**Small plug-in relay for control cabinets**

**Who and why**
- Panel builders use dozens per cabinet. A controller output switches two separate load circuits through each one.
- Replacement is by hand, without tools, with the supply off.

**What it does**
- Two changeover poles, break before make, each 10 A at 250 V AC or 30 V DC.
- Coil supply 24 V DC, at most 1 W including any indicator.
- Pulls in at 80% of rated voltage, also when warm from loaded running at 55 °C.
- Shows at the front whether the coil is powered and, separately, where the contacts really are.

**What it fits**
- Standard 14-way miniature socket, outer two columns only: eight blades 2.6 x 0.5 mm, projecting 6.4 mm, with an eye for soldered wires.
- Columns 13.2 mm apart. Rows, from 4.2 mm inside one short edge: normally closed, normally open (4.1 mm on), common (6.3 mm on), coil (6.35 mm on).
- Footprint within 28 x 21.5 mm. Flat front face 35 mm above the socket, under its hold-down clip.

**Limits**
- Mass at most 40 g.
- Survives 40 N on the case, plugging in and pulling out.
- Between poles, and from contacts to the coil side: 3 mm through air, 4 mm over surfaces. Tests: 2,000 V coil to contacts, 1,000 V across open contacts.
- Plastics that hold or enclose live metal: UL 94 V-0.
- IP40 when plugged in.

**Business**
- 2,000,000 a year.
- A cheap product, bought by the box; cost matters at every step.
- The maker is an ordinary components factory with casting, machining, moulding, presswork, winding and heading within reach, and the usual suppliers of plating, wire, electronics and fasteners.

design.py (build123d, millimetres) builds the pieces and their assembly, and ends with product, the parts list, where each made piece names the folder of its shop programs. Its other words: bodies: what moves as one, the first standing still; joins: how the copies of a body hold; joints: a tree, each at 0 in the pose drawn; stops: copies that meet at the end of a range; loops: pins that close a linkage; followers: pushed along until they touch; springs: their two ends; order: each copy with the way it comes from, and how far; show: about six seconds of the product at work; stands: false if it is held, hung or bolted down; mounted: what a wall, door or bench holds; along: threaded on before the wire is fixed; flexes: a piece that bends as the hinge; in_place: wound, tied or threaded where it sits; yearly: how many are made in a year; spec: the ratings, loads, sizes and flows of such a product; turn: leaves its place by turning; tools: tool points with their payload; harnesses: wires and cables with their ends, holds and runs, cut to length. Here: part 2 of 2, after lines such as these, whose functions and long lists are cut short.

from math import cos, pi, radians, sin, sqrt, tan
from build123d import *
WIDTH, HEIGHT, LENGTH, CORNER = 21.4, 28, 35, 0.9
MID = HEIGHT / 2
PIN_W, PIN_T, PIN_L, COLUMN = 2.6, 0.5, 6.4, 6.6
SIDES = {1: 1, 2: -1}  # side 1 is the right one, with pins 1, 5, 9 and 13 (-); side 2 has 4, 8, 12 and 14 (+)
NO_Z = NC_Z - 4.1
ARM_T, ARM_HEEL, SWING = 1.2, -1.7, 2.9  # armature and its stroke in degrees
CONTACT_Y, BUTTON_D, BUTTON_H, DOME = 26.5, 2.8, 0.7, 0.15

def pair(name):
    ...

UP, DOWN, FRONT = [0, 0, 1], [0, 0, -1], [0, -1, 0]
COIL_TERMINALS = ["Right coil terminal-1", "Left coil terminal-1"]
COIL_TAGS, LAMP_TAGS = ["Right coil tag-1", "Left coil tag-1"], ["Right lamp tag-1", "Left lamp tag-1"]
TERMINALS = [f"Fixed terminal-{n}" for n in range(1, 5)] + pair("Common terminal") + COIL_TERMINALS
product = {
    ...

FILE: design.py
    "order": [
        {"put": ["Base-1"]},
        *[step for n in range(1, 5) for step in (
            {"group": f"fixed {n}", "steps": [
                {"put": [f"Fixed contact-{n}"]},
                {"put": [f"Fixed terminal-{n}"], "from": UP if n < 3 else DOWN, "travel": 4}]},
            {"put": [f"@fixed {n}"], "from": FRONT, "travel": 20})],
        {"put": pair("Common terminal") + COIL_TERMINALS, "from": FRONT, "travel": 20},
        {"group": "magnet", "steps": [
            {"put": ["Bobbin-1"]},
            *[{"put": [COIL_TAGS[n - 1], LAMP_TAGS[n - 1]], "from": [s, 0, 0], "travel": 6} for n, s in SIDES.items()],
            {"put": ["Winding-1"], "in_place": "wound"},
            {"put": ["Coil tape-1"], "in_place": "wound"},
            {"put": ["Yoke-1"], "from": DOWN, "travel": 20},
            {"put": ["Core-1"], "from": UP, "travel": 20}]},
        {"put": ["@magnet"], "from": FRONT, "travel": 14},  # its tags, still flat, pass under the coil terminals' tabs
        *[{"put": [part], "from": FRONT, "travel": 16} for part in ("LED-1", "Resistor-1", "Diode-1")],
        {"group": "rocker", "steps": [
            {"put": pair("Contact spring")},
            {"put": ["Carrier-1"], "from": UP, "travel": 10},  # moulded round the bare blades
            {"put": pair("Moving contact"), "from": UP, "travel": 5},
            {"put": ["Armature-1"], "from": [0, sin(radians(SWING)), -cos(radians(SWING))], "travel": 6}]},
        # The rocker goes in nose down between the fixed contacts, and its heel is lowered over the yoke's ears
        {"put": ["@rocker"], "turn": {"at": [0, CONTACT_Y, NO_Z], "axis": [-1, 0, 0], "angle": 5}, "from": FRONT, "travel": 28},
        {"put": ["Return spring-1"], "from": FRONT, "travel": 8},  # stretched and hooked on, one end after the other
        {"put": ["Flag-1"], "from": UP, "travel": 8},
        {"put": ["Cover-1"], "from": FRONT, "travel": 35}],
    "show": [step for _ in range(2) for step in (
        {"light": True, "seconds": 0.3}, {"move": {"armature": SWING}, "seconds": 1.2},
        {"light": False, "seconds": 0.3}, {"move": {"armature": 0}, "seconds": 1.2})],
    "stands": False,
    "mounted": TERMINALS,  # gripped by the socket
    # Volts, amps and hertz are the contacts' rating; the fault current holds behind an outside 10 A fuse
    "spec": {"size": [WIDTH, LENGTH + PIN_L, HEIGHT], "grams": 30, "volts": 250, "amps": 10, "hz": 50, "ka": 1, "watts_lost": 2, "ip": 40,
             "loads": [{"on": "Cover-1", "newtons": 40, "way": [0, way, 0]} for way in (1, -1)],  # plugging in and pulling out
             "mates": [["Base-1", "relay 14 blade", [0, LENGTH, MID], FRONT]],  # two poles fill its outer columns
             "swap": {"pull": FRONT, "grip": "Cover-1", "live": False, "tools": False}},
}
